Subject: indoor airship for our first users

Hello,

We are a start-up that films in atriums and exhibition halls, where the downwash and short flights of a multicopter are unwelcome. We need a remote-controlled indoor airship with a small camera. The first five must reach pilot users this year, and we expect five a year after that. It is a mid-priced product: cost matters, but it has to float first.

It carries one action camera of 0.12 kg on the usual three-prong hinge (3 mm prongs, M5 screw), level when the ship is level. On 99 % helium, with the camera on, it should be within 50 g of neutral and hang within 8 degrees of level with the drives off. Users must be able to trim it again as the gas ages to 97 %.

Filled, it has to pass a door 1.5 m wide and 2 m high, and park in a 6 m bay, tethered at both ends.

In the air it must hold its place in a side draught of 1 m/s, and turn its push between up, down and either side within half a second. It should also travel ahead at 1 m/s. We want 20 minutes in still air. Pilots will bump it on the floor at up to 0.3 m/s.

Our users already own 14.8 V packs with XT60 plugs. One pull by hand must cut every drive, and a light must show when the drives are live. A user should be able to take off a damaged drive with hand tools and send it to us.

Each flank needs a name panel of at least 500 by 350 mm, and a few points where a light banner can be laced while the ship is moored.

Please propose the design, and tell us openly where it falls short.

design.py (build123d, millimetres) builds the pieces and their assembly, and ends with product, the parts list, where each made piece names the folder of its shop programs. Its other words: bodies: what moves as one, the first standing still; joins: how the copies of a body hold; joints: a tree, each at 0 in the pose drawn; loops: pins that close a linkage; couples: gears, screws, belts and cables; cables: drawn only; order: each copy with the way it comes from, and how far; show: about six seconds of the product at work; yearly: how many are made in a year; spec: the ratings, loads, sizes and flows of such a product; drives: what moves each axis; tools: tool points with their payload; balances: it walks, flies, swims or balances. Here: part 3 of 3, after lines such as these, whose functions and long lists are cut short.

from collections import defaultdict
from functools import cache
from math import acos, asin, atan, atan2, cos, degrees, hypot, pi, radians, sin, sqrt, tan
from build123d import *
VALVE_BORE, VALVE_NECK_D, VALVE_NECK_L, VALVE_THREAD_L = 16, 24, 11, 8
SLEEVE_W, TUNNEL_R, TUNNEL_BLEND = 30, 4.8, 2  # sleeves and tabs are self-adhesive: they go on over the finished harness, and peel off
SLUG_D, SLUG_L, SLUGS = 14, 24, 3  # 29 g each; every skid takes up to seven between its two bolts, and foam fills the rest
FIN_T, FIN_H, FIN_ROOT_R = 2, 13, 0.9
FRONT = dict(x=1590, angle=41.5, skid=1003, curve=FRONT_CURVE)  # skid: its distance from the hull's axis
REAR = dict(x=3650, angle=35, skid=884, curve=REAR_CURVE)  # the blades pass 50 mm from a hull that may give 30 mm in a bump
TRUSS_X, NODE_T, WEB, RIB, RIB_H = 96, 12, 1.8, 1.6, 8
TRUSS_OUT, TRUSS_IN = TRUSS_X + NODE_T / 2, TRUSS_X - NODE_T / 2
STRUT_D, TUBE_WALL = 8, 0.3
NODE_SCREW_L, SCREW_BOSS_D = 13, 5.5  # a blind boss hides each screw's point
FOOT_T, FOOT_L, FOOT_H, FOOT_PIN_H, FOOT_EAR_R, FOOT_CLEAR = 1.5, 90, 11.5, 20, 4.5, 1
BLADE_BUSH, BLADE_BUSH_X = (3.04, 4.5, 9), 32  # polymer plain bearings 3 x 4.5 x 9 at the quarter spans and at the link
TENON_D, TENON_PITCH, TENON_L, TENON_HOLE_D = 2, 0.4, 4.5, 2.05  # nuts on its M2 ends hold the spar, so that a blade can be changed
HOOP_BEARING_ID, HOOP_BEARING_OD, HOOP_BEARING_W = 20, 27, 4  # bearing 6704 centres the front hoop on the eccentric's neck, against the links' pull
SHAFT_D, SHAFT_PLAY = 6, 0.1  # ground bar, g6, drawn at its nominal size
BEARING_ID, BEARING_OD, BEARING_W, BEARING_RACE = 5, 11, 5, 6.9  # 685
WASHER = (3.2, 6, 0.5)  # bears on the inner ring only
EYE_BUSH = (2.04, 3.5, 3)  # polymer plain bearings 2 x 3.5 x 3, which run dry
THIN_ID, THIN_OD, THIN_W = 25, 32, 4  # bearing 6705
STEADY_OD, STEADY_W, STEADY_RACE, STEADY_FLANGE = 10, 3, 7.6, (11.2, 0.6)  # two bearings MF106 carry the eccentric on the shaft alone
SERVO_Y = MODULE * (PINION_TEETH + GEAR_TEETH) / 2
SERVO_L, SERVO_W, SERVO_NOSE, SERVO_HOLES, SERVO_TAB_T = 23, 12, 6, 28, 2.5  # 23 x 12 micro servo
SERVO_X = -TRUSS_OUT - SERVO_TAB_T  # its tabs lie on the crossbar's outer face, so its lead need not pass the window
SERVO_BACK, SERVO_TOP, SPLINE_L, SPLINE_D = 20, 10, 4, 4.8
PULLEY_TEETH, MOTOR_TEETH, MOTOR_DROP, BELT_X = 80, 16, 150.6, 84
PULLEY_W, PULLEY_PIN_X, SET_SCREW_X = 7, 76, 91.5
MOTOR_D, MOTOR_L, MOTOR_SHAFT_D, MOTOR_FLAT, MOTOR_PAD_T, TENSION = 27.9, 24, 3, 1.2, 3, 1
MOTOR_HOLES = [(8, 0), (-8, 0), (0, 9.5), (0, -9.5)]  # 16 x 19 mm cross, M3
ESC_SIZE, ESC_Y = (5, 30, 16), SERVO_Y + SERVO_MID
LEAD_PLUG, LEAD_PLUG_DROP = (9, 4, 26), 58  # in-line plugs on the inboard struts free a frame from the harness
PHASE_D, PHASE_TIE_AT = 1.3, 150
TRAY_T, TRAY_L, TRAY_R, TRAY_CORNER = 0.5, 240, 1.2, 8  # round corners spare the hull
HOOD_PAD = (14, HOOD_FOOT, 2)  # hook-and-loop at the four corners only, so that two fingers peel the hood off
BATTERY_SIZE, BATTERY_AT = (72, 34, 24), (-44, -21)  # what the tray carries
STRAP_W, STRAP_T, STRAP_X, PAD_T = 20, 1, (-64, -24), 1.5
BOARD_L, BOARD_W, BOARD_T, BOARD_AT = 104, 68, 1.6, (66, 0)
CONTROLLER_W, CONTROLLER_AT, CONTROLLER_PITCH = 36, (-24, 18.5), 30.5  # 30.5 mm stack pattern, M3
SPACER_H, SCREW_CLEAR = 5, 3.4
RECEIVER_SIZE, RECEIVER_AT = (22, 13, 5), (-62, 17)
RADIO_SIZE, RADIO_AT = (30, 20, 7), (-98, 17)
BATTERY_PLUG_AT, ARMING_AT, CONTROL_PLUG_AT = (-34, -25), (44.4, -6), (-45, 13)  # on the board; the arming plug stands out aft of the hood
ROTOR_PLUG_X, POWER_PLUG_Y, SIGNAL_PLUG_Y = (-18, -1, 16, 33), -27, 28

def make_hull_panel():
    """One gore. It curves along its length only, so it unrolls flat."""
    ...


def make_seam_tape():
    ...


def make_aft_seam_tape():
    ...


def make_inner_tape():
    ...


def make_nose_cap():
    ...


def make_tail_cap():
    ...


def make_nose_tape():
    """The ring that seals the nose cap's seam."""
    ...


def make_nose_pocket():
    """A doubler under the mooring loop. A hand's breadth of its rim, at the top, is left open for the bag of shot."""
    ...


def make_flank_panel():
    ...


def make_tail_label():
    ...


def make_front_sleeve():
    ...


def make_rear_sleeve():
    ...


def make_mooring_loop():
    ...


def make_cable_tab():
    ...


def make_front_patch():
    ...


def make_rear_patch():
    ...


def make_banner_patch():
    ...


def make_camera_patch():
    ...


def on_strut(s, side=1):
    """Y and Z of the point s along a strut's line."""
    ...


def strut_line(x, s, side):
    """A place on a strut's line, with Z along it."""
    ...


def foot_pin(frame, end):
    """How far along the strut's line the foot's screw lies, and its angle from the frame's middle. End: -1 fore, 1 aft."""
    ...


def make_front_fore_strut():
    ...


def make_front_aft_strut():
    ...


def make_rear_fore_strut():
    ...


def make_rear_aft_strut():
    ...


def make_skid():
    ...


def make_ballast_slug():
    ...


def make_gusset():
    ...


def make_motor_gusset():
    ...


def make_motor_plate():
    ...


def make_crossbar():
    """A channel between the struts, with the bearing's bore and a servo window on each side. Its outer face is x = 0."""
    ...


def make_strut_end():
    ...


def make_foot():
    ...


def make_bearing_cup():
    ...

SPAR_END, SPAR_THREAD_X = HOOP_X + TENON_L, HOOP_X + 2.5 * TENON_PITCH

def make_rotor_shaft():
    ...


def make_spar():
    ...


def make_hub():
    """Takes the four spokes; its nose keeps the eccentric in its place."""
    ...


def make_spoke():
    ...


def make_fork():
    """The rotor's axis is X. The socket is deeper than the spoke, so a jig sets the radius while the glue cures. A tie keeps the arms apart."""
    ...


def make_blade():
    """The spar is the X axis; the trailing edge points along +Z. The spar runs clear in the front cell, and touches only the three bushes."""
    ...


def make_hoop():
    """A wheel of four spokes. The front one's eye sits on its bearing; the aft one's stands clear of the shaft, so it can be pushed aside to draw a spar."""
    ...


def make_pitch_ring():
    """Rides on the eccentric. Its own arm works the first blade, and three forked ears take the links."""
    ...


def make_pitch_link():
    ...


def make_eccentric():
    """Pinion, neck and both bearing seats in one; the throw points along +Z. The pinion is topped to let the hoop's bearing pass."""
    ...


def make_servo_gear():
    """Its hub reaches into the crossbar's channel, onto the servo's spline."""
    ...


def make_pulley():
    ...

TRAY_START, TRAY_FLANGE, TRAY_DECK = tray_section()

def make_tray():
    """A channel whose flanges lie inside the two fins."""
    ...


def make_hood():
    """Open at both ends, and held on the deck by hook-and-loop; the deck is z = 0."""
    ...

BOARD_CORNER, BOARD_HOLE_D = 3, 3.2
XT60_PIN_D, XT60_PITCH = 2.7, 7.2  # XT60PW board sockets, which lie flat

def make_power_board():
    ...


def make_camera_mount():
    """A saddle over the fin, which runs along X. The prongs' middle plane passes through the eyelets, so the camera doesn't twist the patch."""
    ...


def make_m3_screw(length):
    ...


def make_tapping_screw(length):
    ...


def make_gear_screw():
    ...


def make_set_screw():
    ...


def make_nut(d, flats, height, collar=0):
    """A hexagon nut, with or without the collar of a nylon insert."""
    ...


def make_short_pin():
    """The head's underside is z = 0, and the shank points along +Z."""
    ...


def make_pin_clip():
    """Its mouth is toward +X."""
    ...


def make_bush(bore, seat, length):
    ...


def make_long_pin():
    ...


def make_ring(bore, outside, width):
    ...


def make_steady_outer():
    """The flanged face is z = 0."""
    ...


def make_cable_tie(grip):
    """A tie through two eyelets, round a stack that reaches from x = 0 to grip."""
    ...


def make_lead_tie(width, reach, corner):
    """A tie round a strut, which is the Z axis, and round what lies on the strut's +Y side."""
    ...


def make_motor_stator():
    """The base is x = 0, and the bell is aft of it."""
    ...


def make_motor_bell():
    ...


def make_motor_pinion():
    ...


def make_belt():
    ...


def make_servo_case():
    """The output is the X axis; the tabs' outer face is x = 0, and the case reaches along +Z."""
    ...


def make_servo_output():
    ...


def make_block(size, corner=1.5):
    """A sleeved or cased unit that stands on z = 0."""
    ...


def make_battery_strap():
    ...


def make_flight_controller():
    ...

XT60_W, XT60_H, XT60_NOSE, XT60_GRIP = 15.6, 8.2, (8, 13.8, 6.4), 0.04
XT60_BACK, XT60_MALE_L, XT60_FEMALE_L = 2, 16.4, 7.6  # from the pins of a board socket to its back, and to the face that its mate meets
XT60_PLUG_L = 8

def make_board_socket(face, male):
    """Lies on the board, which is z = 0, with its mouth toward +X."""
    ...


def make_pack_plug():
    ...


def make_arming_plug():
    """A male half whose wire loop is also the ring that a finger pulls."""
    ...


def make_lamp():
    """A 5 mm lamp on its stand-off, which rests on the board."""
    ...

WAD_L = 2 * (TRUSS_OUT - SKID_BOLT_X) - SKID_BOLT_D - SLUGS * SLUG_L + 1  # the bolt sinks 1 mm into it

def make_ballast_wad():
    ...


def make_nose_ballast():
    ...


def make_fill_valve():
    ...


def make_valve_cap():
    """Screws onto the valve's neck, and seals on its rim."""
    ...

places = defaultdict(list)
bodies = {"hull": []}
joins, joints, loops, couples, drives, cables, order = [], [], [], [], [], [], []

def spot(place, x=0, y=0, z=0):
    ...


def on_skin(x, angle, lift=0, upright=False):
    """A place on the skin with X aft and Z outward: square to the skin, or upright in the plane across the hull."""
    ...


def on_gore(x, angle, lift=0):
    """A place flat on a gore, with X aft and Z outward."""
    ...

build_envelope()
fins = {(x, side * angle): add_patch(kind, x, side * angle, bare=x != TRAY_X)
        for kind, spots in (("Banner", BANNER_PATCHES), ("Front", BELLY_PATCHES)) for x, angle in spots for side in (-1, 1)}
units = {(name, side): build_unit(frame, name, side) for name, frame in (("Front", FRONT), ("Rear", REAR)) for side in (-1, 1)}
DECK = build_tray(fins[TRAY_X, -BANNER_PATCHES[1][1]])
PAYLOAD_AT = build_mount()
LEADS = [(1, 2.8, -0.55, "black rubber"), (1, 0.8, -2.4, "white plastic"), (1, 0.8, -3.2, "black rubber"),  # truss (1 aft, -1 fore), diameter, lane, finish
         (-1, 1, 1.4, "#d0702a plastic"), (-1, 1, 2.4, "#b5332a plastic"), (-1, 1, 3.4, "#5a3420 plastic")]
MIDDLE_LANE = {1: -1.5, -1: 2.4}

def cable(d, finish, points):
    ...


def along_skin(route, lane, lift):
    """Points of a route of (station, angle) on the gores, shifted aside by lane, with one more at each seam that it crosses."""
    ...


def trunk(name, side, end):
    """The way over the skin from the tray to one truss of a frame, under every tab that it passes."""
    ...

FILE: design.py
def wire_unit(name, side, socket):
    unit, frame = units[name, side], FRONT if name == "Front" else REAR
    board = DECK * Pos(*BOARD_AT, SPACER_H + BOARD_T)
    beside = lambda x, s, gap: spot(unit * strut_line(x, s, -side), 0, side * (STRUT_D / 2 + gap), 0)
    for end, d, lane, finish in LEADS:
        power, off = d > 2, lane - MIDDLE_LANE[end]
        y, (top, spread) = POWER_PLUG_Y if power else SIGNAL_PLUG_Y, foot_pin(frame, end)
        rise = [(y, 0), (y, 10), (y - 4, 16), *[(y - 14, 19), (POWER_PLUG_Y, 19)] * (not power), (POWER_PLUG_Y - 14, 18),
                (-TRAY_DECK / 2 - 10, 5), (-TRAY_DECK / 2 - 34, -17)]
        points = [spot(board, ROTOR_PLUG_X[socket] + lane, *p) for p in rise]
        route, lift = trunk(name, side, end), d / 2 + 0.6
        points += [along_skin(route, lane, lift + 2)[0], *along_skin(route, lane, lift)[1:]]
        x, plug_at, half, gap = end * TRUSS_X + off, top - LEAD_PLUG_DROP, LEAD_PLUG[2] / 2, LEAD_PLUG[1] / 2
        (x0, a0), (x1, a1) = route[-1], (frame["x"] + end * (TRUSS_X - 14) + off, side * (frame["angle"] - spread + 4))
        if side < 0:
            points.append(spot(on_gore((x0 + 2 * x1) / 3 if end > 0 else (2 * x0 + x1) / 3, (5 * a0 + a1) / 6, lift + TUNNEL_R + 3)))
        else:
            points.append(spot(on_gore(x0, a0 - 1, lift + 2)))
        points += [spot(on_skin(x1, a1, 13)), beside(x, top - 14, 13), beside(x, plug_at + half + 10, gap + 1), beside(x, plug_at + half, gap)]
        cable(d, finish, points)
        points = [beside(x, plug_at - half, gap), beside(x + end, plug_at - half - 7, gap + 0.5)]
        if end < 0:
            back = SERVO_X - SERVO_BACK + 4
            run = [(-TRUSS_OUT - 3, -58, 16), (back + 2, -36, -2), (back, -6, -11), (back, 10, -3), (back, SERVO_Y - SERVO_NOSE, 0)]
            points += [spot(unit, px, side * py, pz + off) for px, py, pz in run]
        else:
            out, edge = TRUSS_OUT + ESC_SIZE[0] / 2, ESC_Y + ESC_SIZE[1] / 2
            points += [spot(unit, out + 1, -side * (edge + 17 + 1.5 * off), 20), spot(unit, out, -side * (edge + 9), 4 - 2 * off), spot(unit, out, -side * edge, -2 * off)]
        cable(d, finish, points)
    tied = [((STRUT_D + PHASE_D - NODE_T) / 2, *on_strut(PHASE_TIE_AT + ds)) for ds in (14, 0, -14)]
    phases = [(2.5, ESC_Y, -ESC_SIZE[2] / 2), (2.5, ESC_Y + 2, -22), *tied, (5, 35, -112), (24, 28, -130), (48, 24, -130),
              (60, 22, -148), (46, 24, -166), (22, 28, -164), (7, 26, -158)]
    for k in (-1, 0, 1):
        points = [spot(unit, TRUSS_OUT + dx, -side * (y + k * PHASE_D), z) for dx, y, z in phases]
        cable(PHASE_D, "#4a3a80 plastic", [*points, spot(unit, TRUSS_OUT + 3.2, -side * MOTOR_D / 2, k * PHASE_D - MOTOR_DROP)])


def wire_tray():
    level = SPACER_H + BOARD_T
    pack_end, pack_y = BATTERY_AT[0] + BATTERY_SIZE[0] / 2, BATTERY_AT[1]
    (px, py), (cx, cy) = ((BOARD_AT[0] + x, BOARD_AT[1] + y) for x, y in (BATTERY_PLUG_AT, CONTROL_PLUG_AT))
    plug_y, plug_z = py - XT60_MALE_L - XT60_PLUG_L, level + XT60_H / 2
    fore_port, aft_port, y = CONTROLLER_AT[0] - CONTROLLER_W / 2 + 2.5, CONTROLLER_AT[0] + CONTROLLER_W / 2 - 2.5, CONTROLLER_AT[1]
    for d, finish, points in (
        *((3.3, finish, [(pack_end, pack_y - off, 14), (pack_end + 4, pack_y - off, 14), (4 + off, pack_y - 12, 14), (5 + off, plug_y - 6, 13),
                         (px - 14, plug_y - 22 + off, 12), (px - off, plug_y - 8, plug_z), (px - off, plug_y, plug_z)])
          for finish, off in (("#b02a20 plastic", XT60_PITCH / 2), ("black rubber", -XT60_PITCH / 2))),
        *((d, finish, [(aft_port, y + dy, level + 4), (aft_port, y + dy, 18), ((aft_port + cx) / 2, (y + cy) / 2 + dy, 29), (cx, cy + dy, 18), (cx, cy + dy, level)])
          for d, finish, dy in ((1.2, "#b02a20 plastic", 7), (2.5, "#3b6fb0 plastic", 0), (1.2, "black rubber", -7))),
        (1.5, "black rubber", [(*RECEIVER_AT, RECEIVER_SIZE[2]), (RECEIVER_AT[0] + 2, y - 3, 15), (fore_port - 8, y - 4, 21), (fore_port, y - 4, 15), (fore_port, y - 4, level + 4)]),
        (1.5, "black rubber", [(*RADIO_AT, RADIO_SIZE[2]), (RADIO_AT[0] + 6, y + 2, 18), (fore_port - 10, y + 4, 24), (fore_port, y + 4, 16), (fore_port, y + 4, level + 4)]),
    ):
        cable(d, finish, [spot(DECK, *p) for p in points])


for socket, unit_key in enumerate((("Front", 1), ("Front", -1), ("Rear", 1), ("Rear", -1))):
    wire_unit(*unit_key, socket)
wire_tray()


def copies(piece, shape):
    return [place * shape for place in places[piece]]


if __name__ == "__main__":
    assembly = Compound(children=[
        *copies("Hull panel", make_hull_panel()),  # Hull panel
        *copies("Seam tape", make_seam_tape()),  # Seam tape
        *copies("Aft seam tape", make_aft_seam_tape()),  # Aft seam tape
        *copies("Inner tape", make_inner_tape()),  # Inner tape
        *copies("Nose cap", make_nose_cap()),  # Nose cap
        *copies("Tail cap", make_tail_cap()),  # Tail cap
        *copies("Nose tape", make_nose_tape()),  # Nose tape
        *copies("Nose pocket", make_nose_pocket()),  # Nose pocket
        *copies("Nose ballast", make_nose_ballast()),  # Nose ballast
        *copies("Mooring loop", make_mooring_loop()),  # Mooring loop
        *copies("Fill valve", make_fill_valve()),  # Fill valve
        *copies("Valve cap", make_valve_cap()),  # Valve cap
        *copies("Flank panel", make_flank_panel()),  # Flank panel
        *copies("Tail label", make_tail_label()),  # Tail label
        *copies("Front sleeve", make_front_sleeve()),  # Front sleeve

        *copies("Rear sleeve", make_rear_sleeve()),  # Rear sleeve
        *copies("Cable tab", make_cable_tab()),  # Cable tab
        *copies("Front patch", make_front_patch()),  # Front patch
        *copies("Rear patch", make_rear_patch()),  # Rear patch
        *copies("Banner patch", make_banner_patch()),  # Banner patch
        *copies("Camera patch", make_camera_patch()),  # Camera patch
        *copies("Front fore strut", make_front_fore_strut()),  # Front fore strut
        *copies("Front aft strut", make_front_aft_strut()),  # Front aft strut
        *copies("Rear fore strut", make_rear_fore_strut()),  # Rear fore strut
        *copies("Rear aft strut", make_rear_aft_strut()),  # Rear aft strut
        *copies("Skid", make_skid()),  # Skid
        *copies("Ballast slug", make_ballast_slug()),  # Ballast slug
        *copies("Ballast wad", make_ballast_wad()),  # Ballast wad
        *copies("Gusset", make_gusset()),  # Gusset
        *copies("Motor gusset", make_motor_gusset()),  # Motor gusset
        *copies("Motor plate", make_motor_plate()),  # Motor plate
        *copies("Motor screw", make_m3_screw(8)),  # Motor screw
        *copies("Crossbar", make_crossbar()),  # Crossbar
        *copies("Strut end", make_strut_end()),  # Strut end
        *copies("Foot", make_foot()),  # Foot
        *copies("Foot tie", make_cable_tie(FIN_T + FOOT_T)),  # Foot tie
        *copies("Node screw", make_tapping_screw(NODE_SCREW_L)),  # Node screw
        *copies("M3 screw", make_m3_screw(6)),  # M3 screw
        *copies("Skid bolt", make_m3_screw(30)),  # Skid bolt
        *copies("Lock nut", make_nut(3, 5.5, 2.4, 1.6)),  # Lock nut
        *copies("Bearing cup", make_bearing_cup()),  # Bearing cup
        *copies("Shaft bearing inner", make_ring(BEARING_ID, BEARING_RACE, BEARING_W)),  # Shaft bearing inner
        *copies("Shaft bearing outer", make_ring(BEARING_RACE + 0.1, BEARING_OD, BEARING_W)),  # Shaft bearing outer
        *copies("Rotor shaft", make_rotor_shaft()),  # Rotor shaft
        *copies("End washer", make_ring(*WASHER)),  # End washer
        *copies("Hub", make_hub()),  # Hub
        *copies("Spoke", make_spoke()),  # Spoke
        *copies("Fork", make_fork()),  # Fork
        *copies("Blade", make_blade()),  # Blade
        *copies("Blade bush", make_bush(*BLADE_BUSH)),  # Blade bush
        *copies("Spar", make_spar()),  # Spar
        *copies("Spar nut", make_nut(TENON_D, 4, 1.6, 0.6)),  # Spar nut
        *copies("Hoop", make_hoop()),  # Hoop
        *copies("Hoop bearing inner", make_ring(HOOP_BEARING_ID, HOOP_BEARING_ID + 3, HOOP_BEARING_W)),  # Hoop bearing inner
        *copies("Hoop bearing outer", make_ring(HOOP_BEARING_ID + 3.1, HOOP_BEARING_OD, HOOP_BEARING_W)),  # Hoop bearing outer
        *copies("Pitch ring", make_pitch_ring()),  # Pitch ring
        *copies("Pitch link", make_pitch_link()),  # Pitch link
        *copies("Long pin", make_long_pin()),  # Long pin
        *copies("Short pin", make_short_pin()),  # Short pin
        *copies("Pin clip", make_pin_clip()),  # Pin clip
        *copies("Eye bush", make_bush(*EYE_BUSH)),  # Eye bush
        *copies("Ring bearing inner", make_ring(THIN_ID, THIN_ID + 3, THIN_W)),  # Ring bearing inner
        *copies("Ring bearing outer", make_ring(THIN_ID + 3.1, THIN_OD, THIN_W)),  # Ring bearing outer
        *copies("Eccentric", make_eccentric()),  # Eccentric
        *copies("Steady bearing inner", make_ring(SHAFT_D, STEADY_RACE, STEADY_W)),  # Steady bearing inner
        *copies("Steady bearing outer", make_steady_outer()),  # Steady bearing outer
        *copies("Servo case", make_servo_case()),  # Servo case
        *copies("Servo output", make_servo_output()),  # Servo output
        *copies("Servo gear", make_servo_gear()),  # Servo gear
        *copies("Gear screw", make_gear_screw()),  # Gear screw
        *copies("Servo screw", make_tapping_screw(9.5)),  # Servo screw
        *copies("Motor stator", make_motor_stator()),  # Motor stator
        *copies("Motor bell", make_motor_bell()),  # Motor bell
        *copies("Motor pinion", make_motor_pinion()),  # Motor pinion
        *copies("Set screw", make_set_screw()),  # Set screw
        *copies("Pulley", make_pulley()),  # Pulley
        *copies("Belt", make_belt()),  # Belt
        *copies("Speed controller", make_block(ESC_SIZE[::-1])),  # Speed controller
        *copies("Power plug", make_block(LEAD_PLUG, 0.5)),  # Power plug
        *copies("Servo plug", make_block(LEAD_PLUG, 0.5)),  # Servo plug
        *copies("Plug tie", make_lead_tie(*LEAD_PLUG[:2], 0.5)),  # Plug tie
        *copies("Lead tie", make_lead_tie(STRUT_D, PHASE_D, 2)),  # Lead tie
        *copies("Tray", make_tray()),  # Tray
        *copies("Hood", make_hood()),  # Hood
        *copies("Tray tie", make_cable_tie(FIN_T + TRAY_T)),  # Tray tie
        *copies("Hood strip", make_block(HOOD_PAD)),  # Hood strip
        *copies("Power board", make_power_board()),  # Power board
        *copies("Flight controller", make_flight_controller()),  # Flight controller
        *copies("Spacer", make_ring(BOARD_HOLE_D, 6, SPACER_H)),  # Spacer
        *copies("Stack screw", make_m3_screw(12)),  # Stack screw
        *copies("Pack socket", make_board_socket(XT60_MALE_L, male=True)),  # Pack socket
        *copies("Pack plug", make_pack_plug()),  # Pack plug
        *copies("Arming socket", make_board_socket(XT60_FEMALE_L, male=False)),  # Arming socket
        *copies("Arming plug", make_arming_plug()),  # Arming plug
        *copies("Lamp", make_lamp()),  # Lamp
        *copies("Receiver", make_block(RECEIVER_SIZE)),  # Receiver
        *copies("Telemetry radio", make_block(RADIO_SIZE)),  # Telemetry radio
        *copies("Battery pad", make_block((*BATTERY_SIZE[:2], PAD_T), 3)),  # Battery pad
        *copies("Battery", make_block(BATTERY_SIZE, 3)),  # Battery
        *copies("Battery strap", make_battery_strap()),  # Battery strap
        *copies("Camera mount", make_camera_mount()),  # Camera mount
        *copies("Camera nut", make_nut(5, 8, 4.7)),  # Camera nut
    ])


def made(material, finish, *names, **words):
    return {name: {"folder": name.lower().replace(" ", "_"), "material": material, "finish": finish, **words} for name in names}


def bought(name, material, finish, grams, **words):
    return {"bought": name, "material": material, "finish": finish, "grams": grams, **words}


def thread(d, pitch, start, end, male=False):
    return {"male": male, "d": d, "pitch": pitch, "from": list(start), "to": list(end)}


MOTOR = "brushless outrunner motor 2208, 1100 rpm/V, 14.8 V, 8 A, with its 3 mm shaft 22 mm out of the base"
SERVO = "micro servo 23 x 12, metal gears, 180 degrees, 5 V, 0.3 N m"
THIN_BEARING, STEADY_BEARING = "thin-section ball bearing 6705 25x32x4", "flanged ball bearing MF106 6x10x3"
HOOP_BEARING = "thin-section ball bearing 6704 ZZ 20x27x4"
VECTORS, ROTORS = ([d["joint"] for d in drives if d["joint"].endswith(kind)] for kind in ("vector", "rotor"))


def flight(turns, front, rear):
    spin = {name: 360 * turns * (1 if "starboard" in name else -1) for name in ROTORS}
    return {"move": {**spin, **{name: front if "front" in name else rear for name in VECTORS}}, "seconds": 1.5, "steady": True}


product = {
    "name": "Indoor airship with four cycloidal rotors",
    "yearly": 5,
    "pieces": {
        **made("fabric", "#f4f1ea plastic", "Hull panel", "Inner tape", "Nose cap", "Tail cap", "Nose pocket", "Camera patch"),
        **made("fabric", "#dedbd3 plastic", "Seam tape", "Aft seam tape", "Nose tape", "Front sleeve", "Rear sleeve", "Cable tab", "Mooring loop"),
        **made("fabric", "#d2d0c8 plastic", "Front patch", "Rear patch", "Banner patch"),
        **made("fabric", "#b4b0b2 plastic", "Flank panel", "Tail label"),
        **made("aluminium 7075-T6", "black anodised", "Front fore strut", "Front aft strut", "Rear fore strut", "Rear aft strut", "Rotor shaft"),
        **made("aluminium 6061-T6", "black anodised", "Skid", "Hoop", "Spoke"),
        **made("PETG", "black plastic", "Gusset", "Crossbar"),
        **made("ASA", "black plastic", "Motor gusset"),
        **made("PETG", "#3d6f9e plastic", "Camera mount"),
        **made("resin", "black plastic", "Hub", "Fork", "Blade", "Pitch ring", "Eccentric", "Servo gear", "Pulley"),
        **made("phenolic laminate", "black plastic", "Foot", "Pitch link"),
        **made("aluminium 6061-T6", "aluminium", "Bearing cup", "Motor plate", "Strut end"),
        **made("aluminium 7075-T6", "black anodised", "Spar",
               threads=[thread(TENON_D, TENON_PITCH, (end * SPAR_END, 0, 0), (end * SPAR_THREAD_X, 0, 0), male=True) for end in (-1, 1)]),
        **made("mild steel S235", "zinc steel", "Ballast slug"),
        **made("aluminium 5052-H32", "white paint", "Tray"),
        **made("ABS", "#eceee6 plastic", "Hood"),
        **made("FR4", "green plastic", "Power board"),
        "Node screw": {"bought": "TAPPING 2.2x13"},
        "Servo screw": {"bought": "TAPPING 2.2x9.5"},
        "M3 screw": {"bought": "ISO7380 M3x6"},
        "Motor screw": {"bought": "ISO7380 M3x8"},
        "Stack screw": {"bought": "ISO7380 M3x12"},
        "Gear screw": {"bought": "ISO7045 M2x5"},
        "Set screw": {"bought": "ISO4026 M3x4"},
        "Skid bolt": {"bought": "ISO7380 M3x30"},
        "Lock nut": {"bought": "ISO10511 M3"},
        "Spar nut": {"bought": "ISO10511 M2"},
        "Camera nut": {"bought": "ISO4032 M5"},
        "End washer": bought("small washer ISO 7092 3.2 x 6 x 0.5", "stainless steel 304", "steel", 0.08),
        "Long pin": {"bought": "ISO2338 2x10"},
        "Short pin": bought("headed hinge pin 2 x 9 with ring groove, hardened", "stainless steel 420", "steel", 0.25),
        "Pin clip": {"bought": "DIN6799 1.5"},
        "Eye bush": bought("dry-running polymer plain bush 2 x 3.5 x 3", "acetal (POM)", "#d8c46a plastic", 0.03),
        "Blade bush": bought("dry-running polymer plain bush 3 x 4.5 x 9", "acetal (POM)", "#d8c46a plastic", 0.12),
        "Shaft bearing inner": {"bought": "BEARING 685"},
        "Shaft bearing outer": {"bought": "BEARING 685"},
        "Ring bearing inner": bought(THIN_BEARING, "bearing steel 100Cr6", "steel", 3),
        "Ring bearing outer": bought(THIN_BEARING, "bearing steel 100Cr6", "steel", 4),
        "Hoop bearing inner": bought(HOOP_BEARING, "bearing steel 100Cr6", "steel", 2.4),
        "Hoop bearing outer": bought(HOOP_BEARING, "bearing steel 100Cr6", "steel", 3.4),
        "Steady bearing inner": bought(STEADY_BEARING, "bearing steel 100Cr6", "steel", 0.3),
        "Steady bearing outer": bought(STEADY_BEARING, "bearing steel 100Cr6", "steel", 0.5),
        "Motor stator": bought(MOTOR, "aluminium 6061-T6", "black paint", 21, threads=[thread(3, 0.5, (0, *at), (4.5, *at)) for at in MOTOR_HOLES]),
        "Motor bell": bought(MOTOR, "steel C45", "#5b4a96 paint", 15),
        "Motor pinion": bought("GT2 timing pulley, 16 teeth, 3 mm bore, without flanges", "aluminium 6061-T6", "black paint", 3,
                               threads=[thread(3, 0.5, (SET_SCREW_X, 0, 6), (SET_SCREW_X, 0, MOTOR_SHAFT_D / 2))]),
        "Belt": bought("GT2 timing belt 400 x 6", "rubber", "black rubber", 3),
        "Servo case": bought(SERVO, "ABS", "black plastic", 12.8),
        "Servo output": bought(SERVO, "brass C360", "brass", 1, threads=[thread(2, 0.4, (SERVO_TOP + SPLINE_L, 0, 0), (SERVO_TOP + SPLINE_L - 5, 0, 0))]),
        "Speed controller": bought("brushless speed controller 20 A, 14.8 V, with opto-coupled input and 220 uF across its supply, sleeved", "PVC", "black plastic", 6),
        "Power plug": bought("in-line connector, two 2 mm bullets and two signal pins, sleeved, 20 A", "PVC", "black plastic", 2),
        "Servo plug": bought("in-line servo connector, three pins, 3 A", "PA6", "black plastic", 1),
        **{name: bought("cable tie 2.5 x 100", "PA6", "black plastic", 0.2, flexible=True) for name in ("Foot tie", "Tray tie", "Plug tie", "Lead tie")},
        "Battery strap": bought("hook-and-loop strap 20 x 200", "fabric", "black plastic", 2.5),
        "Hood strip": bought("self-adhesive hook-and-loop strip 10 x 14", "fabric", "white plastic", 0.2),
        "Nose ballast": bought("flat ballast bag of fine steel shot, 60 g", "fabric", "white plastic", 60),
        "Ballast wad": bought(f"foam cord {SLUG_D} mm, cut {WAD_L:g} long", "foam", "black rubber", 0.5),
        "Spacer": bought("nylon spacer 3.2 x 6 x 5", "PA6", "white plastic", 0.1),
        "Battery": bought("lithium-polymer battery pack 4S 14.8 V 1100 mAh 35C, with protection, thermistor and XT60 lead", "PVC", "#c9d6e4 plastic", 115),
        "Battery pad": bought("self-adhesive foam pad 72 x 34 x 1.5", "foam", "black rubber", 0.4),
        "Flight controller": bought("flight controller 36 x 36 with gyros, accelerometers and barometer, 8 outputs, 5 V 1 W", "FR4", "black plastic", 8),
        "Receiver": bought("2.4 GHz radio-control receiver with failsafe, 5 V 0.3 W", "PVC", "white plastic", 3),
        "Telemetry radio": bought("868 MHz telemetry radio, 5 V 0.5 W", "PVC", "white plastic", 7),
        "Pack socket": bought("XT60PW-M board socket, 45 A", "PA6", "yellow plastic", 3.5),
        "Pack plug": bought("XT60 plug on the pack's lead, 60 A", "PA6", "yellow plastic", 3.5),
        "Arming socket": bought("XT60PW-F board socket, 45 A", "PA6", "yellow plastic", 3.5),
        "Lamp": bought("green LED 5 mm, 2 V 0.02 W, on a 25 mm stand-off", "PC", "#35d070 plastic", 0.8),
        "Arming plug": bought("XT60 arming plug with wire loop, 60 A", "PA6", "yellow plastic", 5),
        "Fill valve": bought("inflation valve with non-return flap, 50 mm flange and M24 x 2 neck", "PVC", "white plastic", 11,
                             threads=[thread(VALVE_NECK_D, 2, (0, 0, VALVE_NECK_L), (0, 0, 1.5), male=True)]),
        "Valve cap": bought("valve cap M24 x 2 with rubber liner", "PVC", "white plastic", 4,
                            threads=[thread(VALVE_NECK_D, 2, (0, 0, VALVE_NECK_L - VALVE_THREAD_L), (0, 0, VALVE_NECK_L))]),
    },
    "bodies": bodies,
    "joins": joins,
    "joints": joints,
    "loops": loops,
    "couples": couples,
    "drives": drives,
    "tools": [{"on": "Camera mount-1", "at": PAYLOAD_AT, "payload_kg": 0.12}],  # an action camera
    "balances": True,
    "cables": cables,
    "order": order,
    "show": [flight(1, 0, 0), flight(2, 130, 130), flight(3, -130, 130), flight(4, 0, 0)],
    "spec": {"grams": 4000, "size": [5000, None, None], "volts": 14.8},
}
